**Product**
A VTOL fixed-wing cargo drone. It takes off and lands vertically and flies between sites on a wing.

**Who needs it and why**
Clinics, farms and work camps far from a good road need parcels the same day. They have a cleared patch of ground, no runway, and one trained person on site. Bases have petrol and mains power.

**Payload and flight**
- Carries 9.1 kg in a carton of 440 x 230 x 190 mm.
- 500 km with full payload, at 110 km/h or more.
- At least 4 minutes of hovering per flight, at full mass.
- Lift thrust at least 1.4 times the full weight, for gusts.
- Flight loads up to 3 g at full mass.
- Flies loaded or empty, with any amount of fuel, without ballast.

**Size and mass**
- Take-off mass at most 50 kg.
- At most 5 m span and 3 m length.
- Taken apart for a van, no piece larger than 3.0 x 1.6 m in plan.

**Ground handling**
- One person loads and unloads the carton from the ground, without tools.
- Level landings at 1.2 m/s sink leave no permanent bend.
- One control stops every propeller. It sits at least 200 mm outside any lift rotor's disc.

**Environment**
- Up to 40 °C, including long hovering and waiting with everything running.
- Light rain.

**Volume**
- 30 aircraft a year.

**Design reasoning**

**What the distance decides**

I start with energy. At 36 m/s I estimate 42 N of drag and 3 N m at 6,400 rpm on the propeller, which is 2.0 kW; a generator adds about 0.4 kW. 500 km takes 3.9 hours, so the flight needs about 9.3 kWh. Good lithium packs hold about 180 Wh/kg. Even without the generator's share that would be 43 kg of battery, and the whole aircraft may weigh 50 kg. Petrol should do it with 6 kg, in an 8 litre tank.

Hovering is short and needs quick control of each rotor, so it is electric. Tilting the lift rotors forward for cruise would save a propeller. But a rotor of 10.5 inch pitch advances only 16 m/s at its top speed of 3,700 rpm, so it would need variable pitch as well as tilt pivots. I keep four fixed lift rotors and one petrol pusher, and accept the drag of parked blades.

**Balance around a load that comes and goes**

The carton's middle lies at y 60 (measured aft from the wing's leading edge), the tank's at y 100 and the rotors' common centre at y 105. Taking 9.1 kg out moves the balance by about 8 mm.

An engine in the tail would need no shaft. But its 2.7 kg would lie about 970 mm further aft, and the two lift packs (3.9 kg) would have to move 670 mm forward to balance it, past the end of the nose. So the engine sits behind the cargo bay and the packs in the nose.

The shaft between engine and pusher is a 7075 tube, 15 x 0.75 mm and 905 mm long. With its coupling it gives 49 N m/rad. Between inertias of 7.6 and 20 kg cm² it resonates at 2,850 rpm, below the clutch's 3,600. A solid shaft would move that to about 4,700 rpm, which every run-up would cross. The tube is ground for two 6002 bearings, and the tail bearing takes the thrust.

**Wing and booms**

The wing has 0.85 m², which stalls at 25 m/s with a lift coefficient of 1.3. In one piece it would be 4.4 m long, so I part it at x ±660, just outside the booms. The rotors and their wiring then stay on the fuselage, and each 1.7 m panel slides in on a joiner and takes one bolt. An aileron's plug mates as the panel goes home.

At 3 g the 30 x 2 mm square centre spar sees 600 N m, about 320 MPa. The 20 x 2.5 mm joiner sees 265 N m, about 310 MPa. Both are 7075, which yields near 500. The skins are 1 mm ABS on poured foam, which keeps them from buckling.

The lift rotors are 864 mm across and 970 mm apart fore and aft, which leaves 106 mm between discs. They hang under the booms, so their wash leaves freely. Each motor leans 3 degrees, so the blade passing under the boom is 23 mm lower at its tip. That alone would put the tip 52 mm under the boom, and a blade that rises 46 mm would pass with 6 mm to spare, so a 20 mm aluminium spacer hangs each rotor lower.

A boom is a 36 x 1 mm tube. One rotor's 171 N on 440 mm gives 80 MPa where the tube stands alone. A bonded inner sleeve doubles it past the cable slot and the saddles.

Each motor needs 4.4 N m in hover against 5.2 rated. Full thrust takes 7 N m, which is all of its peak.

**A belly that comes off**

A hinged belly door would leave the person holding 9 kg up in the bay while closing the door under it. Instead the whole belly shell comes down 190 mm and goes out sideways over a skid. It is loaded in the open and pushed back up until two sprung bolts snap into keyhole lugs. Its own weight then locks them: it must be lifted about 2 mm before the buttons can be pressed.

**Landing**

Two bent 7075 tubes, 20 x 2 mm, are the springs. A leg's force acts 240 mm outside its bolt, so 970 N brings 500 MPa. Four legs at 22 mm take 43 J. A 1.2 m/s landing brings 32 J plus 9 J from the weight sinking. The legs then push with 3,880 N, or 9 g, and what hangs inside must bear that, which no sum shows yet. Cargo and tank hang on two plywood sills, which the wing frames' feet hook under.

**Tail and controls**

Two all-moving fins point 45 degrees down, and their rudder action rolls the aircraft into the turn. At 36 m/s and a lift coefficient of 1, a fin's 47 N acts 15 mm behind its shaft: 0.7 N m, against the servo's 0.8 rated and 2 peak. All five servos are the same and drive through equal arms.

**Heat while standing still**

Scoops give no air in a hover. Two 120 W fans blow 0.11 kg/s through the cylinder shrouds. Against 3.1 kW of heat the air warms by 28 K, to 68 °C on a 40 °C day. An aluminium firewall and a bright shield part the engine from the plywood ahead of it.

**Making thirty a year**

- Hull and wing skins are ABS, formed in hollow tools and split so that each shell draws out. Laminate would be stiffer and lighter, but takes hand lay-up for every shell.
- Frames, most ribs and the cargo structure are laser-cut birch plywood; the loaded link ribs are aluminium.
- Pods, fairings, tail cone and fins are printed in PA12, since they are hollow and doubly curved.
- Spars, longerons and booms are sawn 7075 tube. Most metal fittings are turned or milled aluminium.
- Rear webs, trailing edges and ailerons are sawn spruce.
- Engine, motors, rotors, servos, tank, bearings and avionics are bought.

**Wiring**

Two 6S 16 Ah packs in series give 44.4 V. A contactor feeds four 80 A controllers, one in each pod. The leads run under the back, up the wing pylon, along the wing's nose and down into the booms, with plugs under a hatch beside each boom. An arming plug and a kill switch on the nose tip each open the contactor and stop the ignition.

**Assembly and service**

Frames are threaded on two longerons, then the sills, tail cone and half shells are bonded on. The engine comes in through the cargo bay on its firewall, and the shaft from aft. The equipment sled and the battery tray slide in from the bay too, so packs come out for charging once the belly is off. The back, wing, booms and panels follow, and propellers go on last.

**Check against the brief**

- Payload and carton: to be tested. There is 6 mm above the carton; its strap takes 1 mm and the lift to unlatch up to 2 mm, so at full lift 3 mm is left for a carton that bulges. With the cargo floor 3 mm higher nothing would be left. Much lower it can't sit, since the narrowing belly leaves about 2 mm beside the carton's rear corners.
- 500 km: to be tested. The engine may burn up to about 640 g/kWh.
- 110 km/h: to be tested. The 13 inch pusher advances 35 m/s at 6,400 rpm, so my 36 m/s leaves no slip; 110 km/h leaves 13%. Either the pusher gets a coarser pitch, or power, time and fuel for the 500 km must be worked out again at a lower speed.
- Hover: met as drawn, by calculation, 4.8 minutes (12 of 16 Ah at 150 A).
- Thrust: met by calculation, 1.6 times (684 N on 432 N).
- 3 g: spars and joiners hold; the bonded link to the tip spars is to be tested.
- No ballast: to be weighed. I expect the centre of gravity between y 88 and 97.
- Mass: met as drawn, 44.0 kg estimated. I began with 25 kg for the empty aircraft; its parts add up to 28.9, and formed skins are much of the reason.
- Size: met, 4.43 m span and 2.70 m length.
- Van: met. The fuselage with booms is 1.35 m wide when the rotors are parked along them.
- Loading: missed until it is safe. No tools are needed; lifting while pressing both buttons is to be tried with a full carton. With both hands there, the loaded shell can drop on an arm or foot; a tether on each side must catch it just below the latches, then let out by hand and unhook on the ground. Its length, its fixings and the way it lets out are to be worked out.
- Landing: missed by calculation, and still to be tested. A level touchdown brings 41 J of the 43 J that the legs take, which leaves almost no margin if they share it unevenly. The centre of gravity lies 70 mm aft of their middle, so the rear pair gets about 25 J and takes 21. The rear arch needs a thicker wall, yet to be worked out, and with it the 9 g for what hangs inside, since a stiffer arch pushes harder. One skid first is not covered.
- Stop control: met, about 240 mm outside the nearest disc.
- 40 °C: to be tested, above all the ABS round the silencer, and the lift motors at the end of a full hover.
- Rain: to be tested. The hull has drains, but the pods are open and rely on coated windings.
- Volume: the processes suit 30 a year.

Three weak spots remain. The pusher takes 4.1 N m standing, of the 4.2 the engine has left, and a coarser one would take more, so its pitch and diameter must be matched to the engine before release. A lift rotor's tip passes 72 mm under the boom, and I estimate that it rises 26 to 46 mm in the change to forward flight, which is to be tested. That may leave 26 mm. And with four rotors, losing one in hover loses the aircraft. Each corner needs a second motor and rotor: one gives 171 N, and even at 50 kg a corner hovers on 123. With their controllers the four sets add 3.4 kg (0.86 kg each) and more parked blades, so mass, hovering time, speed, range and landing must then be worked out again.

**Second rotors, rear arch, tethers and matched pusher still to be drawn**

None of these changes is in the model that follows yet. All of them hold up its release.

design.py (build123d, millimetres) builds the pieces and their assembly, and ends with product, the parts list, where each made piece names the folder of its shop programs. Its other words: bodies: what moves as one, the first standing still; joins: how the copies of a body hold; joints: a tree, each at 0 in the pose drawn; stops: copies that meet at the end of a range; loops: pins that close a linkage; springs: their two ends; cables: drawn only; order: each copy with the way it comes from, and how far; show: about six seconds of the product at work; bends: pressed aside as the other moves; carries: the load of its use; yearly: how many are made in a year; spec: the ratings, loads, sizes and flows of such a product; drives: what moves each axis; tools: tool points with their payload; balances: it walks, flies, swims or balances. Part 1 of 6:

FILE: design.py
"""Lift-plus-cruise cargo drone: four electric rotors under two booms, a petrol pusher, an inverted V tail and a belly cargo shell.
x runs along the span (port is +x), y aft from the wing's leading edge, z up from the ground."""
import math
from functools import cache

from build123d import *


SIDES = (1, -1)  # port, starboard
CORNERS = [(1, 1), (-1, 1), (1, -1), (-1, -1)]
BELOW, ABOVE = (Align.CENTER, Align.CENTER, Align.MAX), (Align.CENTER, Align.CENTER, Align.MIN)

# ---------------------------------------------------------------- fuselage
SKIN = 1
SEAM, CARGO_GAP = 0.09, 0.8  # each bonded shell stops this far short of a joint, and the cargo shell this far at its ends
BOND = 0.18  # epoxy line under a formed skin
LINING = SKIN + BOND
RIB_LINING, RIB_SHIFT = SKIN + 0.26, (0.65, -0.015)  # a rib sits aft, in the wedge of the skins
PRINT_WALL = 1.5
DRAFT = 1.5  # the skin leans in from the waist and from the centre plane
WAIST = 450  # the joint between the back and the cargo shell
NOSE_Y, BAY_FRONT, BAY_REAR, CONE_Y, TAIL_Y = -880, -310, 330, 1200, 1550
NOSE_Z, NOSE_R, TAIL_Z, TAIL_R = 300, 80, 545, 37
HULL = [  # y, half width, keel, crown, widest line, fullness above and below it
    (NOSE_Y, NOSE_R, NOSE_Z - NOSE_R, NOSE_Z + NOSE_R, NOSE_Z, 2, 2),
    (-760, 118, 203, 448, 335, 2.1, 2.3),
    (-600, 148, 196, 516, 388, 2.15, 2.6),
    (-450, 166, 195, 564, 432, 2.2, 2.8),
    (-330, 174, 196, 589, WAIST, 2.25, 2.9),
    (-100, 179, 198, 610, WAIST, 2.35, 2.9),
    (100, 174, 200, 610, WAIST, 2.4, 2.9),
    (345, 160, 212, 604, WAIST, 2.35, 2.7),
    (500, 144, 245, 600, 456, 2.3, 2.5),
    (700, 120, 308, 597, 472, 2.3, 2.35),
    (900, 96, 375, 595, 492, 2.25, 2.25),
    (1100, 75, 432, 594, 514, 2.15, 2.15),
    (CONE_Y, 65, 455, 593, 524, 2.1, 2.1),
    (1400, 48, 490, 587, 538, 2, 2),
    (TAIL_Y, TAIL_R, TAIL_Z - TAIL_R, TAIL_Z + TAIL_R, TAIL_Z, 2, 2)]
HALVES = {"port": (-90, 90), "starboard": (90, 270), "upper": (0, 180), "lower": (180, 360)}
VENT_Y, VENT_Z, VENT_PITCH, VENTS, VENT_LENGTH, VENT_WIDTH, VENT_LEAN = 830, 520, 26, 5, 46, 10, 70  # cooling air outlets
AIR_OUTLET, AIR_OUTLET_D = (36, 770), 50  # two more in the belly
PLUG_PORT_D, NEEDLE_PORT_D = 40, 20  # blanked holes for the plug spanner and for setting the carburettor
DRAIN_D, DRAIN_X = 6, 10  # drains for rain and petrol, to port of the keel and so away from the tailpipe
TAIL_DRAIN_YS, CARGO_DRAIN_YS = (344, 431), (-284, 54, 101)  # each just behind a frame, where its compartment is lowest

# Frames and longerons
FRAME_T, LIGHT_FRAME_T, FRAME_BAND = 9, 6, 24
SILL_FROM, SILL_TO = BAY_FRONT + FRAME_T / 2, BAY_REAR - FRAME_T / 2  # the nose and tail shells cover the bay's frames, and end here
NOSE_FRAME_Y, ARCH_FRAME_Z, YOKE_T, YOKE = -620, 554, 2, [(80, 0), (80, 22), (42, 46)]
YOKE_BOSS, YOKE_BOSS_ZS, YOKE_BOSS_R, YOKE_HOLE_D = (66, 14.5), (559, 587), 4, 14  # a solid saddle round both longerons, on which the wing's posts stand
TUBE, TUBE_WALL, LONGERON_WALL, TUBE_R = 15, 1.5, 1, 2  # square tube of tip spars and longerons
TUBE_PLAY = 0.3
LONGERON_X, LONGERON_Z, LONGERON_END = 20, 572.5, CONE_Y + 8
LOOM_X, LOOM_Z, LOOM_D = 44, 566, 16  # cable holes beside the longerons
LOOM_SEAL_D, LOOM_SEAL_BORE, LINER_T = 17.2, 7, 0.6  # a seal is squeezed into each hole of the engine frame; holes in metal are lined
SILL_T, BAY_HALF, SILL_SCREW_X = 6, 125, 137
HOOK_NECK_X, HOOK_TIP_X, HOOK_DEPTH, HOOK_PLAY = 143, 151, 10, 0.2  # the wing frames' feet are halved into the sills and hook under them
TEE_HOLE, SMALL_TEE_HOLE, CLINCH_HOLE = 6.5, 4.5, 6.4  # for M5 and M3 tee nuts, and M5 self-clinching nuts

# Cargo shell
CARGO_FROM, CARGO_TO, CARGO_CORNER_R, CORNER_T, CORNER_TIP = SILL_FROM + CARGO_GAP, SILL_TO - CARGO_GAP, 35, 3, 25

# Its frames and latches
CARGO_LIFT, RIM_GAP, RIM_PAD, RIM_PAD_YS = 2, 7.5, (14, 30, 8), (-266, 284)  # it can be pushed CARGO_LIFT past its place, against four foam pads
WAIST_GAP, RIM_TOP = CARGO_LIFT + 0.2, WAIST - RIM_GAP
RIM_T, RIM_BAND, RIM_R, CARGO_PLY, CARGO_END_YS, FLOOR_Z = 6, 18, 20, 3, (-290, 312), 252
STOP_X, STOP_WIDTH = 137, 16  # tenons of the cargo ends, which pass through the rim and stop against the sills
BEARER_X, BEARER_H, BEARER_END_H, BEARER_LAP, FLOOR_BAR, FLOOR_BAYS, CARGO_BAND = 40, 36, 22, 12, 14, 6, 14
BOX, BOX_Y = (230, 440, 190), 60
PIN_X, PIN_D, PIN_LENGTH, PIN_SEAT = 163, 6, 28, 5
LATCH_Y, LATCH_Z, LATCH_X = 70, 420, 174  # the bolt's head lies flush at LATCH_X
LATCH_D, LATCH_PLAY, LATCH_HEAD_D, LATCH_HEAD_T, LATCH_LENGTH, LATCH_TRAVEL, LATCH_LEAD = 12, 0.05, 20, 3, 38, 5, 0.8
LATCH_NECK_D, LATCH_NECK, LATCH_SEAT_D, LATCH_SEAT = 7, (22, 31), 10.5, (32.75, 35.25)  # from and to, under the head's face
LATCH_BLOCK, LATCH_BLOCK_WIDTH, LATCH_SPIGOT_D, LATCH_SPIGOT_H = 19, 44, 24, 4
SPRING_D, SPRING_WIRE, SPRING_TURNS, SPRING_FITTED, CLIP_D, CLIP_GROOVE_D, CLIP_T = 16, 1, 3, 12, 18.5, 9, 1.1
LUG_X, LUG_T, LUG_WIDTH, LUG_FLANGE, LUG_SCREW_X, LUG_PITCH = 139, 2, 36, 19, 151, 20
LUG_SLOT, LUG_SEAT, LUG_EYE, LUG_EYE_PLAY, LUG_MOUTH = LATCH_NECK_D + 0.6, LATCH_SEAT_D + 0.1, LATCH_D + 0.4, 0.6, 3
LUG_DROP, LUG_RAMP, LUG_RAMP_ANGLE = 38, 13, 22
WEBBING, WEBBING_T = 20, 1

# Tank
TANK, TANK_Y, TANK_R, TANK_WALL = (246, 356, 100), 100, 40, 1.6
STRAP_YS, STRAP_WIDTH, STRAP_T, PAD = (25, 175), 20, 2, (160, 20, 2)  # close beside the wing frames, so the sills bend little
TANK_Z = WAIST + PAD[2]
FILLER, FILLER_D, FILLER_THREAD, FILLER_TOP = (-62, 250), 24, 20, 603
OUTLET_X, OUTLET_Z, OUTLET_D, OUTLET_LENGTH, UNION, CLUNK = -50, 80, 8, 26, (9, 8), (14, 28)
FILTER, FILTER_D, FILTER_LENGTH, FILTER_HOLE = (6, -106), 14.5, 42, 18

# Nose
DOME_DEPTH, LENS_RING_D, LENS_RING_H, LENS_SEAT_D, LENS_SEAT_H, WINDOW_D, WINDOW_T = 48, 80, 6, 70, 4, 62, 2
NOSE_RING_T, NOSE_RING_BORE, DOME_SCREW_R, DOME_FOOT, SEAL_R = 14, 132, 62, 5, 71
CAMERA_Z, CAMERA_PITCH = 2, 56
PITOT_Z, PITOT_TIP, PITOT_D, PITOT_SOCKET = 462, -1055, 6, 40
PITOT_CONE = [(-880, 4.5), (-850, 9), (-800, 14), (-740, 18), (-660, 20)]  # y, radius
PITOT_HOLE, RANGER, RANGER_D = (8, -728), (26, -520), 18
SWITCH_Y, SWITCH_ANGLE, SWITCH_PITCH = -820, 188, 34  # on the tip of the nose, 240 outside the nearest rotor disc
SWITCH_D, SWITCH_LENGTH, SWITCH_BOSS_D, SWITCH_PLATE_T = 16, 34, 24, 10

# Equipment sled
SLED_Z, SLED_T, SLED_HALF, SLED_FRONT, SLED_BEND, SLED_FLANGE, SLED_STOP, SLED_TAB, SLED_NOTCH = 253, 1.5, 96, -657, 2, 30, 18, 70, 12
SLED_SCREW_XS, SLED_SCREW_Z = (22, 0, -22), 236  # the middle one holds the sled, and two thumb screws the battery tray
RAIL_W, RAIL_H, RAIL_WALL = 10, 6, 2
PACK, PACK_X, PACK_Y, PACK_POLES, PACK_DIVIDER = (74, 200, 66), 38, -555, 44, 140
TRAY_Z, TRAY_T, TRAY_HALF, TRAY_FRONT, TRAY_SIDE, TRAY_SIDE_END, TRAY_TAB, TONGUE = SLED_Z + SLED_T, 1, 77, -653, 16, -340, 36, (24, 11)
PACK_STRAP_YS, STRAP_SLOT, STRAP_SLOT_Z = (PACK_Y - 55, PACK_Y + 55), (WEBBING + 2, 3), 7.5
PACK_END, PACK_Z = PACK_Y + PACK[1] / 2, TRAY_Z + TRAY_T + PACK[2] / 2
SOCKET_X, SOCKET_Y, PACK_PLUG_D, PACK_PLUG_LENGTH, HOLDER = PACK_X - PACK_POLES / 2, -390, 14, 30, (54, 58, 10)  # AS150
DECK, DECK_Y, PILLAR_X, PILLAR_PITCH, PILLARS = (180, 290, 3), -485, 83, 270, (80, 50)
LOWER_DECK_Z = SLED_Z + SLED_T + PILLARS[0]
UPPER_DECK_Z = LOWER_DECK_Z + DECK[2] + PILLARS[1]
BOARD_T, BOARD_POST, BOARD_EDGE = 1.6, 8, 5
POWER_BOARD, POWER_BOARD_Y, SERVO_BOARD, SERVO_BOARD_Y = (140, 120), -410, (130, 80), -390
FUSE, FUSE_X, CONTACTOR, CONTACTOR_X, FUSE_Y = (30, 72, 28), -70, (44, 72, 22), -6, -536  # on the lower deck; the rest stands on the upper
BACKUP, BACKUP_AT, REGULATOR, REGULATOR_AT = (20, 70, 36), (77, -396), (24, 56, 14), (44, -480)
AUTOPILOT, AUTOPILOT_Y, FOAM = (46, 90, 30), -500, (46, 90, 6)
COMPUTER, COMPUTER_AT, RADIO, RADIO_AT = (90, 60, 26), (-30, -594), (36, 60, 14), (50, -594)

# Sensors away from the sled
AIRSPEED, AIRSPEED_Z = (22, 28, 12), 480
RECEIVER, RECEIVER_Y, RECEIVER_TOP = (54, 54, 14), 1340, 576

# Skids
SKID_D, SKID_WALL, ARCH_WALL = 20, 1.2, 2
ARCH_YS, ARCH_Z, ARCH_FLAT, ARCH_R, ARCH_SLOPE = (-335, 380), 180, 55, 190, 50
ARCH_LEG = (ARCH_Z - SKID_D / 2 - ARCH_R * (1 - math.cos(math.radians(ARCH_SLOPE)))) / math.sin(math.radians(ARCH_SLOPE))
SKID_X = ARCH_FLAT + ARCH_R * math.sin(math.radians(ARCH_SLOPE)) + ARCH_LEG * math.cos(math.radians(ARCH_SLOPE))
RUNNER_FLAT, RUNNER_R, RUNNER_RISE, RUNNER_TIP = 790, 100, 22, 42
FOOT_FROM, FOOT_TO, FOOT_SPIGOT, FOOT_BORE, PIN_HOLE = 5, 35, 30, 13, 4  # along the leg from the runner's axis
ARCH_BOLT_X, ARCH_LAND, SKID_SADDLE, SKID_CHEEK = 46, 12, (136, 32), 12
SKID_BOLT_X, SKID_SEAT_ZS, SKID_BLOCK_ZS, SKID_SPIGOT_D, SKID_HEAD_Z = 60, (208, 234), (246, 262), 13, ARCH_Z + 17
SKID_INSERT, SKID_GRIP = (7, 9, 12), 16  # barrel, length and flange; the block's depth under the flange
SKID_TIE = 10

# ---------------------------------------------------------------- wing
WING_Z, CHORD, ROOT_THICK, CENTRE_HALF = 680, 240, 38.4, 660
PANEL, PANEL_GAP, DIHEDRAL, TIP_CHORD, TIP_THICK = 1450, 0.8, 0.8, 130, 22
UPPER_SHARE = 0.62  # of the thickness, above the chord plane
SKIN_END, END_THICK, EDGE_THICK = 198, 15, 1.6  # the skins end at the rear web; a spruce edge follows
EDGE_GROOVE, EDGE_WALL = 18, 3
END_TOP, END_BOTTOM = END_THICK * UPPER_SHARE, END_THICK * (UPPER_SHARE - 1)
WINGLET = [(0, 0, 0, 110, 130, 1), (26, 4, 18, 112, 128, 0.92), (50, 19, 44, 121, 121, 0.78), (69, 48, 62, 138, 108, 0.68), (102, 130, 68, 190, 64, 0.6)]  # x, z, cant, nose, chord, thickness factor
WINGLET_SPIGOT = 20
PYLON = [(585, -66, 384, 104), (612, -26, 324, 84), (640, -4, 262, 76), (686, 5, 230, 74)]  # z, nose, tail, width
PYLON_SHAPE = 1.25
BOOM_PYLON = [(624, -36, 287, 35), (640, -14, 255, 35), (686, 5, 228, 35)]

# Spars, ribs and ailerons
SPAR, SPAR_WALL, SPAR_R, SPAR_Y, SPAR_Z = 30, 2, 3, 95, 4.1
DOWEL_Y, DOWEL_Z, DOWEL_D, DOWEL_LENGTH = 165, 2.8, 8, 30
JOINER, JOINER_WALL, JOINER_R, JOINER_Z, JOINER_IN, JOINER_OUT, LOCK_IN, LOCK_NUT = 20, 2.5, 3, 4.6, 160, 700, 140, (30, 14, 8)
TIP_SPAR_Y, TIP_SPAR_Z, TIP_SPAR_FROM, TIP_SPAR_TO = 148, 3, 510, 1200
WEB_W, WEB_H, WEB_Z = 8, END_THICK - 2 * LINING, (END_TOP + END_BOTTOM) / 2
WEB_BEVEL, CENTRE_WEB_BEVEL = 0.6, 1.3  # to the skins' slope, which is steepest on top of the centre wing
RIB_T, ROOT_RIB_T, LINK_RIB_T, RIB_XS, CENTRE_RIB_X = 3, 6, 4, (250, 520, 690, 940, 1190), 330
RIB_NOSE, TAPE_T = 15, 0.15  # the ribs stop short of the nose, where a tape laps the seam
CORE_GAP = 0.1
HARD_RIB_T, HARD_RIB_FROM, HARD_RIB_TO, HARD_RIB_SEAT, BOLT_SEAT, BOLT_YS = 14, 46, 148, -9.5, 8, (58, 136)
POST_D, POST_THREAD, POST_DRILL, POST_SPIGOT_D, POST_SPIGOT = 14, 18, 23, 10, 2
POST_FOOT = YOKE_BOSS_ZS[1]
POST_LENGTH = WING_Z + HARD_RIB_SEAT - POST_FOOT
YOKE_YS = [y - way * (YOKE_BOSS[1] + YOKE_T) / 2 for y, way in zip(BOLT_YS, SIDES)]  # the middles of their webs
ARCH_FRAME_YS = [y - way * (YOKE_T + LIGHT_FRAME_T) / 2 for y, way in zip(YOKE_YS, SIDES)]
RISER_Y, RISER_D, LIFT_WAY, LIFT_WAY_Z, WING_DROP, BOOM_DROP = 27, 34, (34, 18), 4, (34, 18), (34, 14)  # the lift leads' ways pass an XT90 plug beside the other lead
CORE_END, LIFT_PLUG, LIFT_PLUG_NOSE = 603, (26, 10, 21), 8  # XT90
PLUG_BAY_X, PLUG_BAY_Y, PLUG_BAY, PLUG_HATCH, PLUG_SCREW_X, PLUG_FRAME_LAP, PLUG_FRAME_TOP = 545, 30, (60, 24), (84, 27), 36, 3.5, -3
SERVO_WAY, SERVO_WAY_D = (120.5, 4), 14  # it passes the aileron lead's plug
WING_PLUG, WING_PLUG_Y, WING_PLUG_NOSE = (13, 23, 8), 126, 6  # MPX, in the root ribs: it mates as the panel is pushed home
AILERON_FROM, AILERON_TO, AILERON_GAP, HINGE_Y, HINGE_PITCH, HINGE_D, HINGE_DEPTH = 430, 1400, 1.5, 200.5, 430, 5, 16
AILERON_X = (AILERON_FROM + AILERON_TO) / 2
SERVO_X, HATCH, HATCH_Y, HATCH_R, HATCH_SCREW_X = 440, (66, 56), 134.5, 5, 28

# Servos and links
SERVO, SERVO_TOP, SERVO_OFFSET, EAR_LENGTH, EAR_PITCH, EAR_T = (36, 15, 28), 8, 10, 50, 43, 2
ARM_R, ARM_FACE, BALL_WIDTH, LINK_LENGTH, LINK_THREAD = 26, 13, 6, 21, 8
SHORT_LINK, LONG_LINK = 76, 146
HORN_T, LEVER_T, LEVER_HUB_D, LEVER_TIP_D, LEVER_PIN_D, LEVER_PIN_ANGLE = 5, 8, 20, 9, 3, 55

# ---------------------------------------------------------------- booms
BOOM_X, BOOM_Z, BOOM_D, BOOM_WALL, ROTOR_YS = 625, 616, 36, 1, (-380, 590)
BOOM_Y, TUBE_END = sum(ROTOR_YS) / 2, 75  # the tube ends this far short of each motor
BOOM_LENGTH = ROTOR_YS[1] - ROTOR_YS[0] - 2 * TUBE_END
DOUBLER_D, DOUBLER_WALL, DOUBLER_YS, TRIM_T = 33.7, 1, (-15, 150), 0.8  # bonded inside the boom, past the cable slot and both saddles
POD = [  # as the hull, from the motor's axis toward the tip
    (-200, 20, -20, 20, 0, 2, 2), (-150, 24, -21, 21.5, 0, 2.1, 2.1), (-90, 40, -25, 25, 0, 2.4, 2.4), (-40, 50, -28, 27, 0, 2.6, 2.8), (0, 52, -28, 27, 0, 2.6, 3),
    (40, 49, -27, 25, 0, 2.5, 2.8), (90, 34, -22, 17, 0, 2.3, 2.3), (125, 15, -11, 8, 0, 2, 2), (140, 2.5, -2, 2, 0, 2, 2)]
POD_SCREWS, POD_FLOOR = [(24, -105), (-24, -105), (0, 104)], 3
SADDLE_T, SADDLE_WIDTH, SLEEVE_D, SLEEVE_LENGTH = 14, 28, 10, 40  # a sleeve keeps each bolt from crushing the tube
MOUNT_SPIGOT, MOUNT_COLLAR, MOUNT_TIP, MOUNT_BORE, MOUNT_FACE, MOUNT_TOP, MOUNT_SCREW_Y = 45, 3, 82, 26, 3, 11, -95
MOUNT_MOUTH, MOUNT_TAIL, MOUNT_TAIL_Y = (31, 19, 22), 10, 32  # a wide mouth for the lead at the spigot's end (across, depth, end of its cone), and a narrower tail for the controller
MOUNT_WEB, MOUNT_FILLET, MOUNT_THIN_Y, MOUNT_THIN_TOP = 6, 5, 19, 9  # the tongue runs into the collar in two fillets, and is thinner past the motor's screws
ROTOR_CANT = 3  # each motor leans, so that the blade which passes under the boom runs clear of it when it flaps
POD_SEAT = BOOM_D / 2 + 2.5  # the mount's screw also holds the upper pod
MOTOR_D, MOTOR_H, MOTOR_BOSS, MOTOR_HOLES, HUB_PCD, PILOT_D = 92, 38, 8, (20, 30), 23, 10  # 8318 outrunner
ESC, ESC_Y, ESC_PITCH = (48, 34, 18), 67, 20
LIFT_LEAD_D, LEAD_CLIP, LEAD_CLIP_X, LEAD_CLIP_T = 8, (8, 28), 24, 1  # a clip holds the supply lead high over the bell
ROTOR_HUB_D, ROTOR_HUB_T = 40, 12
ROTOR_SPACER_D, ROTOR_DROP = 34, 20  # a spacer hangs each rotor lower
ROTOR_BLADE = [(14, 28, 9, 0), (50, 38, 8, 15), (110, 58, 7, 18), (200, 56, 5.5, 12), (300, 45, 4, 8), (390, 31, 2.6, 6.2), (432, 14, 1.4, 5.6)]  # radius, chord, thickness, pitch

# ---------------------------------------------------------------- tail and cruise drive: stations along the shaft count from the tail end
SHAFT_RISE = 4  # the thrust line passes through the centre of gravity
FIN_Y, FIN_ANGLE, STUB_END, FIN_GAP, FIN_TIP = -135, 45, 88, 1, 555
FIN_ROOT, FIN_END = (-58, 138, 17), (25, 118, 11)  # nose, chord, thickness
FIN_JOINT, FIN_SPIGOT = 450, 12  # the tip is a piece of its own
FIN_WALL, FIN_SHAFT_D, FIN_SHAFT_BORE, FIN_SHAFT_FROM, FIN_SHAFT_TO, FIN_SERVO_R, BUSH_D, BUSH_LENGTH = 1.2, 10, 6.5, 17, 260, 32, 12, 12
STUB_FROM = FIN_SERVO_R - ARM_FACE + LEVER_T + 0.3
ROOT_WEB, POWDER_HOLE_YS = 18, (-28, 24)
COVER_FROM, COVER_TO, COVER_SCREW_YS, CONE_SPIGOT, CONE_END_T = 1214, 1525, (1224, 1515), 12, 8
COVER_SIDE_YS, COVER_SIDE_ANGLE, FIN_FRAME_T = (1228, 1300, 1370, 1460), 10, 6  # screwed along both edges, the cover carries the tail's torsion
PUSHER_BLADES, PUSHER_ANGLE, PUSHER_HUB_D, PUSHER_HUB_T, PUSHER_PCD = 3, 20, 46, 20, 29
PUSHER_BLADE = [(16, 26, 14, 40), (45, 30, 9, 42), (100, 34, 5.5, 27.7), (180, 29, 3.8, 16.3), (258, 20, 2.4, 11.5), (300, 11, 1.4, 9.9)]
SPINNER_LENGTH, SPINNER_FROM, BLADE_SLOT, BLADE_SLOT_R = 85, 9, 30, 8
BACKPLATE_D, BACKPLATE_T, BACKPLATE_WALL, BACKPLATE_RIM, BACKPLATE_FLAT_D = 68, 2, 3.5, (13, 24), 50  # its rim, from and to, carries the spinner's skirt
SPINNER_SCREW_ANGLE, SPINNER_SCREW_R = 20, 36.2  # two screws hold each third of the skirt

# Shaft and engine
# The pusher takes 4.1 N m at 5,600 rpm standing (124 N), and 3 N m at 6,400 rpm in cruise at 36 m/s (42 N); the engine has 4.2 N m left after its generator.
# The thin-walled shaft is the drive's spring, 49 N m/rad with the coupling: between crank and pusher (7.6 and 20 kg cm2) it resonates at 2,850 rpm. The clutch takes up only
# from 3,600 rpm, and from 5,600 to 7,000 rpm only 35 to 20% of the firing pulse reaches the shaft. It whirls at 10,000 rpm.
SHAFT_D, SHAFT_PLAY, SHAFT_BORE, SHAFT_TO, MID_BEARING_Y = 15, 0.03, 13.5, 0.5, -490
BEARING_D, BEARING_W, BEARING_RING_D, SEAT_D, SLIDE_D = 32, 9, 20.4, 31.98, 32.02  # 6002: at the tail in an N7 seat, midway free to slide in an H7
HOUSING_D, HOUSING_DEPTH, HOUSING_FLANGE_D, HOUSING_FLANGE_T, HOUSING_PCD, HOUSING_LIP_D = 40, 12, 62, 4, 52, 27
CIRCLIP_D, CIRCLIP_T, BEARING_SEAT = 33.7, 1.2, -8  # DIN 472 32 x 1.2
SHAFT_WAY_D = BEARING_D + 2  # the shaft draws out aft with its bearings and its coupling hub
HUB_FROM = BEARING_SEAT + BEARING_W
HUB_NOSE_D, HUB_NOSE, HUB_NECK_D, HUB_NECK, HUB_FLANGE_D, HUB_FLANGE_T = 20, 4, 22, 9, 42, 12
HUB_SPIGOT_D, HUB_SPIGOT, HUB_TIGHT = 13.6, 32, 0.03  # pressed into the reamed shaft, through the bearing
HUB_FACE = HUB_FROM + HUB_NOSE + HUB_NECK + HUB_FLANGE_T
PUSHER_SEAT = HUB_FACE + BACKPLATE_T
COLLAR_D, COLLAR_T, COLLAR_NOSE = 28, 10, 6
HUB_PIN_Y = BEARING_SEAT - COLLAR_NOSE - COLLAR_T / 2
FIREWALL_Y, FIREWALL_T, SHIELD_T, ISOLATOR_D, ISOLATOR_H, ENGINE_PITCH = -1150, 2, 0.5, 20, 15, 70
FIREWALL = [(66, 88), (122, 45), (122, -45), (116, -116), (80, -146)]
ENGINE_WAY = [(56, 62), (117, 40), (117, -43), (110, -111), (40, -122)]
FIREWALL_SCREWS = [(50, 76), (-50, 76), (70, -134), (-70, -134)]
LEAD_HOLES, GROMMET_D = [(62, 47), (-62, 47), (34, -108)], 12  # generator phases, ignition supply, fans and choke
IGNITION, IGNITION_AT, CONTROLLER, CONTROLLER_AT, UNIT_PITCH = (40, 64, 22), (-86, -76), (48, 64, 22), (84, 0), 48
ENGINE_Y = FIREWALL_Y + ISOLATOR_H
CYLINDER_YS, FIN_R, FIN_T, HEAD_X, CAP_X, NEEDLES, HEADER_Y, PICKUP = (58, 46), 40, 1.5, 100, 116, (-17, 42), 112, (-44, 4, -30)
SHROUD_X, SHROUD_T, SHROUD_SKIRT, SHROUD_MOUTH, SHROUD_LIP = 45.5, 0.6, -50, (55, 60), 4
SILENCER_Y, SILENCER_Z, SILENCER_D, SILENCER_LENGTH, GUARD_D = 105, -84, 56, 170, 66
THROTTLE_Z, CRANK_END, CRANK_D, KEY, KEY_LENGTH, KEY_DEPTH = -62, -918, 10, 3, 14, 1.8  # DIN 6885
CLUTCH_D, CLUTCH_FROM, CLUTCH_TO = 68, 156, 180
COUPLING_D, COUPLING_HUB, COUPLING_JAW, COUPLING_PIN_D = 30, 18.5, 13, 5  # size 14, long hubs
COUPLING_Y, COUPLING_PIN_Y, SHAFT_FROM = CRANK_END - COUPLING_HUB, CRANK_END + COUPLING_JAW + COUPLING_HUB / 2, CRANK_END + COUPLING_JAW + 0.5
TAILPIPE_X, TAILPIPE_Y, TAILPIPE_D, TAILPIPE_WALL, TAILPIPE_TOP, TAILPIPE_LENGTH, TAILPIPE_IN, TAILPIPE_GAP = -20, -880, 16, 1.5, -115, 82, 16, 9
TOMMY_Z, TOMMY_D = 6, 3
# Two 120 W fans blow 0.11 kg/s up through the cylinders' shrouds, at rest as in flight. Each shroud leaves 1,620 mm2 between the fins: 29 m/s, 1 kPa with the bay's outlets,
# 49 W of air power a side. The 3.1 kW of fins and silencer at full power warm that air by 28 K, to 68 C on a 40 C day.
DUCT_X, DUCT_D, DUCT_WALL, DUCT_FOOT, DUCT_SLOPE, DUCT_THROAT, DUCT_LEAD_Z = 72, 68.3, 1, -224, 0.6, -120, -132
DUCT_SEAL_WIDTH, DUCT_SEAL_T, DUCT_GAP, MOUTH_R = 5, 6.3, 6, 6  # a sponge frame, 8 thick and drawn as it is squeezed, closes the gap to the shroud, and lets the engine shake
DUCT_TOP, MOUTH_X = SHROUD_SKIRT - DUCT_GAP, SHROUD_X + SHROUD_MOUTH[0] / 2
FAN_D, FAN_LENGTH, FAN_Z, FAN_SCREW_Z = 66, 42, -200, -195


# ================================================================ places
def station(y):
    """A flat piece that stands across the aircraft, with its aft face at y."""
    return Pos(0, y, 0) * Rot(90, 0, 0)


def on_shaft(y):
    """On the propeller shaft, z pointing aft."""
    return DRIVE * Pos(0, y, 0) * Rot(-90, 0, 0)


def panel(side, x=0, y=0, z=0):
    return WING * Pos(side * (CENTRE_HALF + PANEL_GAP), 0, 0) * Rot(0, -side * DIHEDRAL, 0) * Pos(side * x, y, z)


def fin(side, r=0):
    """On a fin's shaft: z points to the tip, y aft."""
    return DRIVE * Pos(0, FIN_Y, 0) * Rot(0, side * (90 + FIN_ANGLE), 0) * Pos(0, 0, r)


def facing(origin, x_dir, z_dir):
    return Plane(origin, x_dir, z_dir).location


def about(side):
    """Turns a port piece round to starboard."""
    return Rot(0, 0, 90 - 90 * side)


def ring_of(diameter, count, first=0):
    return [Rot(0, 0, first + 360 * k / count) * Pos(diameter / 2, 0, 0) for k in range(count)]


def grid_of(x, y):
    return [Pos(i * x / 2, j * y / 2, 0) for i, j in CORNERS]


DRIVE = Pos(0, TAIL_Y, TAIL_Z) * Rot(SHAFT_RISE, 0, 0)
WING = Pos(0, 0, WING_Z)
RIB, FLIP = Plane.YZ.location, Rot(180, 0, 0)
NOSE = Pos(0, NOSE_Y, NOSE_Z) * Rot(90, 0, 0)
PODS = [Pos(side * BOOM_X, y, BOOM_Z) * about(way) for side in SIDES for y, way in zip(ROTOR_YS, (-1, 1))]  # port front, port rear, starboard front, starboard rear
CANT = Rot(ROTOR_CANT, 0, 0)
TONGUES = [pod * CANT for pod in PODS]
MOTORS = [tongue * Pos(0, 0, MOUNT_FACE) * Rot(0, 180, 0) for tongue in TONGUES]
ROTORS = [motor * Pos(0, 0, MOTOR_H + MOTOR_BOSS + ROTOR_DROP) for motor in MOTORS]
LATCHES = [facing((side * LATCH_X, LATCH_Y, LATCH_Z), (0, side, 0), (side, 0, 0)) for side in SIDES]
WALL, ENGINE_PLACE = DRIVE * station(FIREWALL_Y), DRIVE * Pos(0, ENGINE_Y, 0)
CYLINDERS = [ENGINE_PLACE * Pos(0, y, 0) * about(side) for side, y in zip(SIDES, CYLINDER_YS)]
DUCTS = [cylinder * Pos(DUCT_X, 0, 0) for cylinder in CYLINDERS]
HINGE_XS = [AILERON_X + k * HINGE_PITCH for k in (-1, 0, 1)]
# Each servo: its place (z the output, x toward what it moves), the length of its link, the side of its arm, and the turn of its case
LINKS = [*[(panel(side, SERVO_X, HINGE_Y - SHORT_LINK, WEB_Z) * facing((0, 0, 0), (0, 1, 0), (side, 0, 0)), SHORT_LINK, -side, 180) for side in SIDES],
         *[(fin(side, FIN_SERVO_R) * facing((0, -LONG_LINK, 0), (0, 1, 0), (0, 0, -1)), LONG_LINK, -side, 0) for side in SIDES],
         (DRIVE * facing((SHORT_LINK / 2, FIREWALL_Y, THROTTLE_Z), (-1, 0, 0), (0, 1, 0)), SHORT_LINK, -1, 0)]
SERVOS = [place * Rot(0, 0, turn) for place, _, _, turn in LINKS]
EARS = [Pos(way * EAR_PITCH / 2 - SERVO_OFFSET, 0, 0) for way in SIDES]
BALLS = [place * Pos(x, hand * ARM_R, ARM_FACE + BALL_WIDTH / 2) * Rot(0, 0, turn) for place, span, hand, _ in LINKS for x, turn in ((0, 0), (span, 180))]
LEVERS = [place * Pos(span, 0, ARM_FACE) * Rot(0, 0, 90 * hand) for place, span, hand, _ in LINKS]
FIN_LEVERS = [LEVERS[2], LEVERS[3] * Pos(0, 0, -LEVER_T) * FLIP]
HUB_PLACE = on_shaft(0) * Rot(0, 0, -PUSHER_ANGLE - 90)
RUNNERS = [Pos(side * SKID_X, sum(ARCH_YS) / 2, SKID_D / 2) * Rot(0, 0, 90) for side in SIDES]
RUNNER_TIPS = [runner * about(way) * Pos(RUNNER_FLAT / 2, 0, RUNNER_R) * Rot(0, -RUNNER_RISE, 0) * Pos(RUNNER_TIP, 0, -RUNNER_R) * Rot(0, 90, 0) for runner in RUNNERS for way in SIDES]
FEET = [Pos(0, y, 0) * about(side) * Pos(SKID_X, 0, SKID_D / 2) * Rot(0, ARCH_SLOPE - 90, 0) for y in ARCH_YS for side in SIDES]


# ================================================================ lines of the hull and the pods
def between(rows, y):
    """The row at y, on smooth curves that pass through the given rows and never overshoot them."""
    k = min(max(sum(row[0] <= y for row in rows) - 1, 0), len(rows) - 2)
    step = rows[k + 1][0] - rows[k][0]
    t = (y - rows[k][0]) / step

    def slope(i, j):
        rates = [(b[j] - a[j]) / (b[0] - a[0]) for a, b in zip(rows[max(i - 1, 0):i + 1], rows[max(i, 1):i + 2])]
        p, q = rates[0], rates[-1]
        return 2 * p * q / (p + q) if p * q > 0 else 0

    return [(1 - t) ** 2 * ((1 + 2 * t) * rows[k][j] + t * step * slope(k, j)) + t * t * ((3 - 2 * t) * rows[k + 1][j] + (t - 1) * step * slope(k + 1, j)) for j in range(1, len(rows[0]))]


def skin_point(y, angle, inset=0.0, rows=HULL):
    """A point of the skin at station y, so many degrees up from the port side, and inset below the surface."""
    if inset:
        lengthwise = skin_point(y + 1, angle, 0, rows) - skin_point(y - 1, angle, 0, rows)
        normal = lengthwise.cross(skin_point(y, angle + 1, 0, rows) - skin_point(y, angle - 1, 0, rows)).normalized()
        return skin_point(y, angle, 0, rows) - Vector(normal.X, 0, normal.Z) * (inset / (1 - normal.Y ** 2))
    half, keel, crown, widest, upper, lower = between(rows, y)
    c, s = math.cos(math.radians(angle)), math.sin(math.radians(angle))
    high, power = (crown - widest, upper) if s > 0 else (widest - keel, lower)
    r = (abs(c) ** power + abs(s) ** power) ** (-1 / power)
    x, z, lean = half * r * c, high * r * s, math.tan(math.radians(DRAFT)) * (rows is HULL)
    return Vector(x * (1 - lean * abs(z) / half * c * c), y, widest + z * (1 - lean * abs(x) / high * s * s))


def skin_where(y, first, last, test, inset=0.0):
    """The point of the skin between two angles at which test stops being true."""
    for _ in range(20):
        middle = (first + last) / 2
        first, last = (middle, last) if test(skin_point(y, middle, inset)) else (first, middle)
    return skin_point(y, first, inset)


def on_skin(y, angle):
    """A place on the skin: z points out of it, x aft along it."""
    lengthwise = skin_point(y + 1, angle) - skin_point(y - 1, angle)
    return facing(skin_point(y, angle), lengthwise, lengthwise.cross(skin_point(y, angle + 1) - skin_point(y, angle - 1)))


def curve(points, closed=False):
    return Edge.make_spline(points, periodic=closed, parameters=list(range(len(points) + closed)))


def closed_face(*runs):
    """A face bounded by a curve through each run of points, with straight lines from one run to the next."""
    runs = [[Vector(p) for p in run] for run in runs]
    edges = []
    for run, following in zip(runs, runs[1:] + runs[:1]):
        edges += [curve(run)] if len(run) > 1 else []
        edges += [Edge.make_line(run[-1], following[0])] if (run[-1] - following[0]).length > 1e-6 else []
    return Face(Wire(edges))


def stations(first, last, step=45):
    count = max(math.ceil((last - first) / step), 3)
    return [first + (last - first) * k / count for k in range(count + 1)]


def skin_section(y, inset=0.0, rows=HULL):
    return Face(Wire([curve([skin_point(y, 235 + 10 * k, inset, rows) for k in range(36)], closed=True)]))


@cache
def hull(first, last, inset=0.0):
    return Solid.make_loft([skin_section(y, inset).outer_wire() for y in stations(first, last)])


def half_line(y, half, inset=0.0):
    """Points across one half of the hull, from seam to seam."""
    points = [skin_point(y, HALVES[half][0] + 9 * k, inset) for k in range(21)]
    for k in (0, -1):
        points[k] += {"port": (SEAM, 0, 0), "starboard": (-SEAM, 0, 0), "upper": (0, 0, SEAM), "lower": (0, 0, -WAIST_GAP)}[half]
    return points


def shell_sections(first, last, half):
    return [closed_face(half_line(y, half), half_line(y, half, SKIN)[::-1]) for y in stations(first + SEAM, last - SEAM)]


def frame_outline(place, thickness, inset=LINING):
    """The outline, in its own plane, of a frame that stands at place and clears the skin with both faces."""
    plane, points = Plane(place), []
    for angle in range(270, 630, 6):
        edges = []
        for depth in (0, thickness):
            y = plane.origin.Y
            for _ in range(3):
                point = plane.to_local_coords(skin_point(y, angle, inset))
                y = plane.from_local_coords((point.X, point.Y, depth)).Y
            edges.append((abs(point.X) + abs(skin_point(y, angle, inset).Z - between(HULL, y)[3]), point.X, point.Y))
        points.append(min(edges)[1:])
    return Face(Wire([curve(points, closed=True)]))


def waterline(z, first, last, inset=LINING):
    """The port edge of a level board at height z."""
    return [(skin_where(y, -90, 60, lambda p: p.Z < z, inset).X, y) for y in stations(first, last, 60)]


def both_sides(points):
    return [*points, *[(-x, y) for x, y in reversed(points)]]


# ================================================================ aerofoils
def naca(u):
    """Thickness of a four-digit NACA section at u of its chord, as a share of the greatest."""
    return 10 * (0.2969 * math.sqrt(u) - 0.126 * u - 0.3516 * u ** 2 + 0.2843 * u ** 3 - 0.1036 * u ** 4)


def aerofoil(plane, nose, chord, thick, shape=1.0, edge=0.9):
    """A symmetric section whose chord runs along the plane's y; a shape over 1 moves the thickest place aft."""
    side = [((thick * naca(u ** shape) + edge * u) / 2, nose + chord * u) for u in ((k / 10) ** 2 for k in range(11))]
    return plane * closed_face([*side[:0:-1], *[(-x, y) for x, y in side]])


def wing_line(x, face, inset=0.0):
    """(y, z) from the nose to the rear web, on the upper (1) or lower (-1) face, x out along a panel."""
    share, ends = UPPER_SHARE if face > 0 else UPPER_SHARE - 1, []
    for chord, thick in ((CHORD, ROOT_THICK), (TIP_CHORD, TIP_THICK)):
        last = 1 - (CHORD - SKIN_END) / chord

        def at(t):
            return Vector(CHORD - chord + chord * last * t * t, share * (thick * naca(last * t * t) + (END_THICK - thick * naca(last)) * t * t))

        points = [Vector(CHORD - chord + inset, face * SEAM)]
        for k in range(1, 17):
            way = (at(k / 16 + 0.001) - at(k / 16 - 0.001)).normalized()
            points.append(at(k / 16) + Vector(way.Y, -way.X) * (face * inset if k < 16 else 0) - Vector(0, face * inset / way.X if k == 16 else 0))
        ends.append(points)
    return [tuple(a + (b - a) * (x / PANEL))[:2] for a, b in zip(*ends)]


def wing_height(x, face, y, inset=0.0):
    return between(wing_line(x, face, inset), y)[0]


def wing_outline(x, inset=0.0, tail=0.0):
    """The whole section in (y, z): to the rear web, or on to a trailing edge of the thickness tail."""
    upper, lower = wing_line(x, 1, inset), wing_line(x, -1, inset)
    edge = [[(CHORD, way * (tail / 2 - inset))] for way in (-1, 1) if tail]
    return closed_face([*upper[:0:-1], (upper[0][0], 0), *lower[1:]], *edge)


def skin_band(x, face, at):
    return Plane.YZ.offset(at) * closed_face(wing_line(x, face), wing_line(x, face, SKIN)[::-1])


@cache
def wing_body(first, last, inset):
    return Solid.make_loft([(Plane.YZ.offset(x) * wing_outline(x, inset)).outer_wire() for x in (first, last)], ruled=True)


def wing_clearance():
    """The centre wing with room for a fairing's glue line, in its place."""
    return Solid.extrude(Plane.YZ.offset(-100) * Pos(0, WING_Z) * wing_outline(0, -0.3, EDGE_THICK), (200, 0, 0))


# ================================================================ fuselage shells; each hole is (mouth, direction, diameter, depth)
SWITCH_PLATE = on_skin(SWITCH_Y, SWITCH_ANGLE) * Pos(0, 0, 1)
SWITCHES = [SWITCH_PLATE * Pos(way * SWITCH_PITCH / 2, 0, 0) for way in SIDES]  # arming plug, kill switch
PLUG_PORTS = [on_skin(cylinder.position.Y, 90 - side * 84) for side, cylinder in zip(SIDES, CYLINDERS)]
NEEDLE_PORT = on_skin(475, 263.5)


def hole_at(place, d, reach=12):
    return (place * Pos(0, 0, reach)).position, -Plane(place).z_dir, d, 2 * reach + d / 3


def belly_hole(x, y, d, axis=(0, 0, 1)):
    z = skin_where(y, -90, 0, lambda p: p.X < abs(x)).Z
    return (Vector(x, y, z) - Vector(axis) * d, axis, d, 2 * d + 4)


def skid_holes(k, side):
    return [belly_hole(side * SKID_BOLT_X, ARCH_YS[k], SKID_SPIGOT_D + 2)]


def drain_holes(ys):
    return [belly_hole(DRAIN_X, y, DRAIN_D) for y in ys]


def nose_holes(side):
    if side > 0:
        return [*skid_holes(0, side), belly_hole(*RANGER, RANGER_D + 0.3), ((*PITOT_HOLE, PITOT_Z + 12), (0, 0, -1), 11, 26)]
    return [*skid_holes(0, side), *[hole_at(place, SWITCH_BOSS_D + 1) for place in SWITCHES]]


def tail_holes(side):
    k, pipe = SIDES.index(side), DRIVE * Pos(TAILPIPE_X, TAILPIPE_Y, TAILPIPE_TOP - TAILPIPE_LENGTH)
    both = [*skid_holes(1, side), hole_at(DUCTS[k] * Pos(0, 0, DUCT_FOOT + 20) * FLIP, DUCT_D + 0.3, 30), belly_hole(side * AIR_OUTLET[0], AIR_OUTLET[1], AIR_OUTLET_D), hole_at(PLUG_PORTS[k], PLUG_PORT_D)]
    return [*both, *drain_holes(TAIL_DRAIN_YS)] if side > 0 else [*both, (pipe.position, Plane(DRIVE).z_dir, TAILPIPE_D + 2 * TAILPIPE_GAP, 60), hole_at(NEEDLE_PORT, NEEDLE_PORT_D)]


def back_holes():
    places = [*[(side * LONGERON_X, y, POST_D + 1) for side in SIDES for y in BOLT_YS], (0, RISER_Y, RISER_D), (*FILLER, FILLER_D + 1)]
    return [((x, y, 614), (0, 0, -1), d, 40) for x, y, d in places]


def cargo_holes():
    return [*[((side * (LATCH_X + 4), LATCH_Y, LATCH_Z), (-side, 0, 0), LATCH_SPIGOT_D + 0.3, 18) for side in SIDES], *drain_holes(CARGO_DRAIN_YS)]


def drills(holes):
    return [Solid.make_cylinder(d / 2, depth, Plane(mouth, z_dir=way)) for mouth, way, d, depth in holes]


def vent_slots():
    with BuildSketch() as slots:
        with Locations([(VENT_Y + k * VENT_PITCH, VENT_Z) for k in range(VENTS)]):
            SlotOverall(VENT_LENGTH, VENT_WIDTH, rotation=VENT_LEAN)
    return slots.sketch


def make_nose_shell(side):
    with BuildPart() as shell:
        loft(shell_sections(NOSE_Y, SILL_FROM, "port" if side > 0 else "starboard"))
        add(drills(nose_holes(side)), mode=Mode.SUBTRACT)
    return shell.part


def make_tail_shell(side):
    with BuildPart() as shell:
        loft(shell_sections(SILL_TO, CONE_Y, "port" if side > 0 else "starboard"))
        add(drills(tail_holes(side)), mode=Mode.SUBTRACT)
        extrude(Plane.YZ * vent_slots(), 150, dir=(side, 0, 0), mode=Mode.SUBTRACT)
    return shell.part


def make_back_shell():
    with BuildPart() as shell:
        loft(shell_sections(SILL_FROM, SILL_TO, "upper"))
        add(drills(back_holes()), mode=Mode.SUBTRACT)
    return shell.part


def cargo_side(first, last, top):
    """The cargo shell or its opening from the side, with its two upper corners rounded."""
    with BuildSketch() as outline:
        with Locations((first, top)):
            Rectangle(last - first, WAIST, align=(Align.MIN, Align.MAX))
        fillet(outline.vertices().group_by(Axis.Y)[-1], CARGO_CORNER_R)
    return outline.sketch


def cargo_corners():
    """What is trimmed off the formed shell, seen from the side."""
    with BuildSketch() as corners:
        with Locations([(y, WAIST - WAIST_GAP) for y in (CARGO_FROM, CARGO_TO)]):
            Rectangle(2 * CARGO_CORNER_R, 2 * CARGO_CORNER_R)
        add(cargo_side(CARGO_FROM, CARGO_TO, WAIST - WAIST_GAP), mode=Mode.SUBTRACT)
    return corners.sketch


def make_cargo_shell():
    with BuildPart() as shell:
        loft(shell_sections(CARGO_FROM, CARGO_TO, "lower"))
        extrude(Plane.YZ * cargo_corners(), 200, both=True, mode=Mode.SUBTRACT)
        add(drills(cargo_holes()), mode=Mode.SUBTRACT)
    return shell.part


def make_bay_corner(k, side):
    """Carries the fuselage's skin round a corner of the cargo shell."""
    y, way = (SILL_FROM, SILL_TO)[k], SIDES[k]
    with BuildPart() as corner:
        with BuildSketch(Plane.YZ):
            with Locations((y + way * CORNER_TIP / 2, WAIST - CORNER_TIP / 2)):
                Rectangle(CORNER_TIP, CORNER_TIP)
            add(cargo_side(SILL_FROM, SILL_TO, WAIST), mode=Mode.SUBTRACT)
        extrude(amount=side * 200)
        add(hull(y - 40, y + 40), mode=Mode.INTERSECT)
        add(hull(y - 40, y + 40, CORNER_T), mode=Mode.SUBTRACT)
    return corner.part


def make_blanking_grommet(hole):
    with BuildPart() as grommet:
        revolve(turned([(0, 1.2), (hole / 2 + 1, 1.2), (hole / 2 + 3, 0.4), (hole / 2 + 3, 0), (hole / 2, 0), (hole / 2, -SKIN - 0.6), (hole / 2 + 1, -SKIN - 0.6), (hole / 2 - 0.5, -SKIN - 3),
                        (hole / 2 - 3, -SKIN - 3), (hole / 2 - 3, -0.6), (0, -0.6)]), Axis.Z)
    return grommet.part


# ================================================================ frames
NOSE_FRAME = station(NOSE_FRAME_Y)
FRONT_FRAME, REAR_FRAME = station(BAY_FRONT + FRAME_T / 2), station(BAY_REAR + FRAME_T / 2)
ENGINE_FRAME, SHAFT_FRAME = DRIVE * station(FIREWALL_Y + LIGHT_FRAME_T), DRIVE * station(MID_BEARING_Y)
FIRE_SHIELD = ENGINE_FRAME * Pos(0, 0, -SHIELD_T)
LOOM_SEALS = [ENGINE_FRAME * Pos(side * LOOM_X, (LOOM_Z - ENGINE_FRAME.position.Z) / math.cos(math.radians(SHAFT_RISE)), 0) for side in SIDES]
RAIL_X, RAIL_Z, RAIL_LENGTH = SLED_HALF + 0.5 + RAIL_WALL, SLED_Z + RAIL_H / 2 - RAIL_WALL, SILL_FROM - NOSE_FRAME_Y + LIGHT_FRAME_T


def longeron_holes(place, loom=LOOM_D):
    """Holes for the longerons and the looms in a frame that stands at place, upright or square to the shaft."""
    plane = Plane(place)
    height = lambda z: (z - plane.origin.Z) / plane.y_dir.Z
    slant = LIGHT_FRAME_T * abs(plane.z_dir.Z)
    with BuildSketch() as holes:
        for side in SIDES:
            with Locations((side * LONGERON_X, height(LONGERON_Z) + slant / 2)):
                RectangleRounded(TUBE + TUBE_PLAY, TUBE + TUBE_PLAY + slant, TUBE_R)
            with Locations((side * LOOM_X, height(LOOM_Z))):
                Circle(loom / 2)
    return holes.sketch


def sled_way(top):
    with BuildSketch() as way:
        with Locations((0, (SLED_Z - 6 + top) / 2)):
            RectangleRounded(2 * (RAIL_X - 4), top - SLED_Z + 6, 3)
        with Locations((0, RAIL_Z)):
            Rectangle(2 * RAIL_X + 0.2, RAIL_H + 0.2)
    return way.sketch

def make_nose_frame():
    with BuildPart() as frame:
        with BuildSketch():
            add(frame_outline(NOSE_FRAME, LIGHT_FRAME_T))
            add(frame_outline(NOSE_FRAME, LIGHT_FRAME_T, FRAME_BAND - 6), mode=Mode.SUBTRACT)
            for side in SIDES:
                with Locations((side * (RAIL_X + 3), RAIL_Z)):
                    Rectangle(16, 26)  # seat for the rail
            add(frame_outline(NOSE_FRAME, LIGHT_FRAME_T), mode=Mode.INTERSECT)
            add(sled_way(430), mode=Mode.SUBTRACT)
        extrude(amount=LIGHT_FRAME_T)
    return frame.part


def make_front_frame():
    with BuildPart() as frame:
        with BuildSketch():
            add(frame_outline(FRONT_FRAME, FRAME_T))
            add(sled_way(WAIST - 12), mode=Mode.SUBTRACT)
            add(longeron_holes(FRONT_FRAME), mode=Mode.SUBTRACT)
            with BuildSketch(mode=Mode.SUBTRACT) as windows:
                add(frame_outline(FRONT_FRAME, FRAME_T, FRAME_BAND - 4))
                with Locations((0, 412)):
                    Rectangle(400, 274, mode=Mode.INTERSECT)
                with Locations((0, WAIST + 2)):
                    Rectangle(400, 2 * SILL_T + 8, mode=Mode.SUBTRACT)  # ties the sills together
                    Rectangle(2 * RAIL_X + 18, 400, align=(Align.CENTER, Align.MAX), mode=Mode.SUBTRACT)
                fillet(windows.vertices(), 6)
            with Locations([(x, SLED_SCREW_Z) for x in SLED_SCREW_XS]):
                Circle(TEE_HOLE / 2, mode=Mode.SUBTRACT)
        extrude(amount=FRAME_T)
    return frame.part


def make_rear_frame():
    with BuildSketch() as way:  # the engine leaves through it
        add(frame_outline(REAR_FRAME, FRAME_T, FRAME_BAND))
        with Locations((0, 410)):
            Rectangle(400, 288, mode=Mode.INTERSECT)
    with BuildPart() as frame:
        with BuildSketch():
            add(frame_outline(REAR_FRAME, FRAME_T))
            add(way.sketch, mode=Mode.SUBTRACT)
            add(longeron_holes(REAR_FRAME), mode=Mode.SUBTRACT)
        extrude(amount=FRAME_T)
    return frame.part


def make_arch_frame(k):
    """The sills, and with them the tank and the cargo, hang in the hooks at its feet."""
    place = station(ARCH_FRAME_YS[k] + LIGHT_FRAME_T / 2)
    with BuildPart() as frame:
        with BuildSketch():
            add(frame_outline(place, LIGHT_FRAME_T))
            Rectangle(400, 2 * (WAIST + SILL_T), mode=Mode.SUBTRACT)
            with Locations((0, WAIST - HOOK_DEPTH)):
                Rectangle(2 * HOOK_NECK_X, HOOK_DEPTH + SILL_T, align=(Align.CENTER, Align.MIN))
                Rectangle(2 * HOOK_TIP_X, HOOK_DEPTH - HOOK_PLAY, align=(Align.CENTER, Align.MIN))
            with Locations((0, WAIST - 50)):
                RectangleRounded(2 * BAY_HALF + 4, 2 * (ARCH_FRAME_Z - WAIST + 50), TANK_R + 4, mode=Mode.SUBTRACT)
            add(longeron_holes(place), mode=Mode.SUBTRACT)
        extrude(amount=LIGHT_FRAME_T)
    return frame.part


def yoke_outlines():
    """The web, which is bonded to a wing frame, and the saddle."""
    with BuildSketch() as web:
        Polygon(*both_sides([(x, ARCH_FRAME_Z + z) for x, z in YOKE]), align=None)
    with BuildSketch() as boss:
        with Locations((0, sum(YOKE_BOSS_ZS) / 2)):
            RectangleRounded(YOKE_BOSS[0], YOKE_BOSS_ZS[1] - YOKE_BOSS_ZS[0], YOKE_BOSS_R)
    return web.sketch, boss.sketch


def make_wing_yoke():
    """Each post is bolted down on solid metal, so the wing's rolling moment goes to the frame and not through the longerons' walls."""
    web, boss = yoke_outlines()
    with BuildPart() as yoke:
        extrude(web, -YOKE_T, dir=(0, 0, 1))
        extrude(boss, YOKE_BOSS[1])
        extrude(longeron_holes(station(0), LOOM_D + 2 * LINER_T), YOKE_BOSS[1], both=True, mode=Mode.SUBTRACT)
        with Locations((0, LONGERON_Z)):
            Hole(YOKE_HOLE_D / 2)
        with Locations([Location((side * LONGERON_X, POST_FOOT, YOKE_BOSS[1] / 2), (-90, 0, 0)) for side in SIDES]):
            CounterBoreHole(3.3, POST_SPIGOT_D / 2, POST_SPIGOT + 0.5, POST_FOOT - YOKE_BOSS_ZS[0])
    return yoke.part


def make_engine_frame():
    with BuildPart() as frame:
        with BuildSketch():
            add(frame_outline(ENGINE_FRAME, LIGHT_FRAME_T))
            Polygon(*both_sides(ENGINE_WAY)[::-1], align=None, mode=Mode.SUBTRACT)
            add(longeron_holes(ENGINE_FRAME), mode=Mode.SUBTRACT)
            with Locations(FIREWALL_SCREWS):
                Circle(TEE_HOLE / 2, mode=Mode.SUBTRACT)
            with Locations((0, -180)):
                SlotOverall(130, 48, mode=Mode.SUBTRACT)  # behind the fire shield
            for side in SIDES:
                with Locations((side * 93, 76)):
                    SlotOverall(46, 20, rotation=-35 * side, mode=Mode.SUBTRACT)
        extrude(amount=LIGHT_FRAME_T)
    return frame.part


def make_fire_shield():  # faces the engine frame from the firewall out to the skin
    with BuildPart() as shield:
        with BuildSketch():
            add(frame_outline(FIRE_SHIELD, SHIELD_T, LINING + 0.2))
            Polygon(*both_sides(ENGINE_WAY)[::-1], align=None, mode=Mode.SUBTRACT)
            add(longeron_holes(FIRE_SHIELD, LOOM_SEAL_D + 0.8), mode=Mode.SUBTRACT)
            with Locations(FIREWALL_SCREWS):
                Circle(8.8, mode=Mode.SUBTRACT)  # round the tee nuts
        extrude(amount=SHIELD_T)
    return shield.part


def make_shaft_frame():
    with BuildPart() as frame:
        with BuildSketch():
            add(frame_outline(SHAFT_FRAME, LIGHT_FRAME_T))
            add(longeron_holes(SHAFT_FRAME), mode=Mode.SUBTRACT)
            Circle(HOUSING_D / 2 + 0.15, mode=Mode.SUBTRACT)
            with PolarLocations(HOUSING_PCD / 2, 3, 90):
                Circle(SMALL_TEE_HOLE / 2, mode=Mode.SUBTRACT)
            with PolarLocations(53, 3, 200, 210):
                Circle(13, mode=Mode.SUBTRACT)
        extrude(amount=LIGHT_FRAME_T)
    return frame.part


def square_tube(size, wall, r):
    with BuildSketch() as section:
        RectangleRounded(size, size, r)
        RectangleRounded(size - 2 * wall, size - 2 * wall, r - wall, mode=Mode.SUBTRACT)
    return section.sketch


def make_longeron():
    with BuildPart() as tube:
        extrude(Plane.XZ.offset(-LONGERON_END) * square_tube(TUBE, LONGERON_WALL, TUBE_R), LONGERON_END - BAY_FRONT + FRAME_T / 2, dir=(0, -1, 0))
        with Locations([(0, y, 0) for y in BOLT_YS]):
            Cylinder(3.3, TUBE, mode=Mode.SUBTRACT)
    return tube.part


def make_rail():
    with BuildPart() as rail:
        Box(RAIL_W, RAIL_LENGTH, RAIL_H, align=(Align.MAX, Align.CENTER, Align.CENTER))
        with Locations((-RAIL_WALL, 0, 0)):
            Box(RAIL_W, RAIL_LENGTH, RAIL_H - 2 * RAIL_WALL, align=(Align.MAX, Align.CENTER, Align.CENTER), mode=Mode.SUBTRACT)
    return rail.part


LUG_YS = [LATCH_Y + way * LUG_PITCH / 2 for way in SIDES]


def make_sill():
    with BuildPart() as sill:
        with BuildSketch():
            add(closed_face(waterline(WAIST + SILL_T, SILL_FROM, SILL_TO), [(BAY_HALF, SILL_TO)], [(BAY_HALF, SILL_FROM)]))
            with Locations([(0, y) for y in ARCH_FRAME_YS]):
                Rectangle(2 * (HOOK_NECK_X + HOOK_PLAY), LIGHT_FRAME_T + HOOK_PLAY, mode=Mode.SUBTRACT)  # notches for the wing frames
            with Locations([(SILL_SCREW_X, y) for y in STRAP_YS]):
                Circle(TEE_HOLE / 2, mode=Mode.SUBTRACT)
            with Locations([(LUG_SCREW_X, y) for y in LUG_YS]):
                Circle(2.75, mode=Mode.SUBTRACT)
            with Locations((PIN_X, LATCH_Y)):
                Circle(PIN_D / 2 + 0.2, mode=Mode.SUBTRACT)
            with Locations((150, -195), (150, -82)):
                SlotOverall(102, 28, rotation=90, mode=Mode.SUBTRACT)
        extrude(amount=SILL_T / 2, both=True)
    return sill.part


# ================================================================ cargo shell and latches
def board_outline(edge):
    return closed_face(edge, [(-x, y) for x, y in reversed(edge)])


CARGO_FRAME_YS = [LATCH_Y - way * (LATCH_BLOCK_WIDTH + CARGO_PLY) / 2 for way in SIDES]  # their middles, on either side of the latch blocks
FLOOR_FROM, FLOOR_TO, FLOOR_UNDER, RIM_UNDER = CARGO_END_YS[0], CARGO_END_YS[1] - CARGO_PLY, FLOOR_Z - CARGO_PLY, RIM_TOP - RIM_T
CARGO_ROOM, CARGO_ROOM_R = BOX[0] / 2 + 1, 6
RIM_PADS = [Pos(side * round(skin_point(y, 0).X - RIM_BAND / 2 - 1), y, RIM_TOP) for side in SIDES for y in RIM_PAD_YS]


def make_cargo_rim():
    first, last = CARGO_END_YS[0] - CARGO_PLY - 4, CARGO_END_YS[1] + 4
    with BuildPart() as rim:
        with BuildSketch() as outline:
            add(board_outline(waterline(RIM_UNDER, first, last)))
            fillet(outline.vertices(), RIM_R)
            with BuildSketch(mode=Mode.SUBTRACT) as opening:
                add(board_outline(waterline(RIM_UNDER, first + RIM_BAND, last - RIM_BAND, RIM_BAND)))
                fillet(opening.vertices(), RIM_R / 2)
            with Locations([(side * PIN_X, LATCH_Y) for side in SIDES]):
                Circle(PIN_D / 2 + 0.18, mode=Mode.SUBTRACT)
            with Locations([(side * STOP_X, y) for side in SIDES for y in (first, last)]):
                Rectangle(STOP_WIDTH + 0.2, 2 * (CARGO_END_YS[0] - first) + 0.2, mode=Mode.SUBTRACT)
        extrude(amount=RIM_T)
    return rim.part


def make_rim_pad():
    with BuildPart() as pad:
        Box(*RIM_PAD, align=ABOVE)
    return pad.part


def cargo_section(place):
    """The inside of the cargo shell, up to its rim."""
    with BuildSketch() as section:
        add(frame_outline(place, CARGO_PLY))
        with Locations((0, RIM_UNDER)):
            Rectangle(400, 400, align=(Align.CENTER, Align.MIN), mode=Mode.SUBTRACT)
    return section.sketch
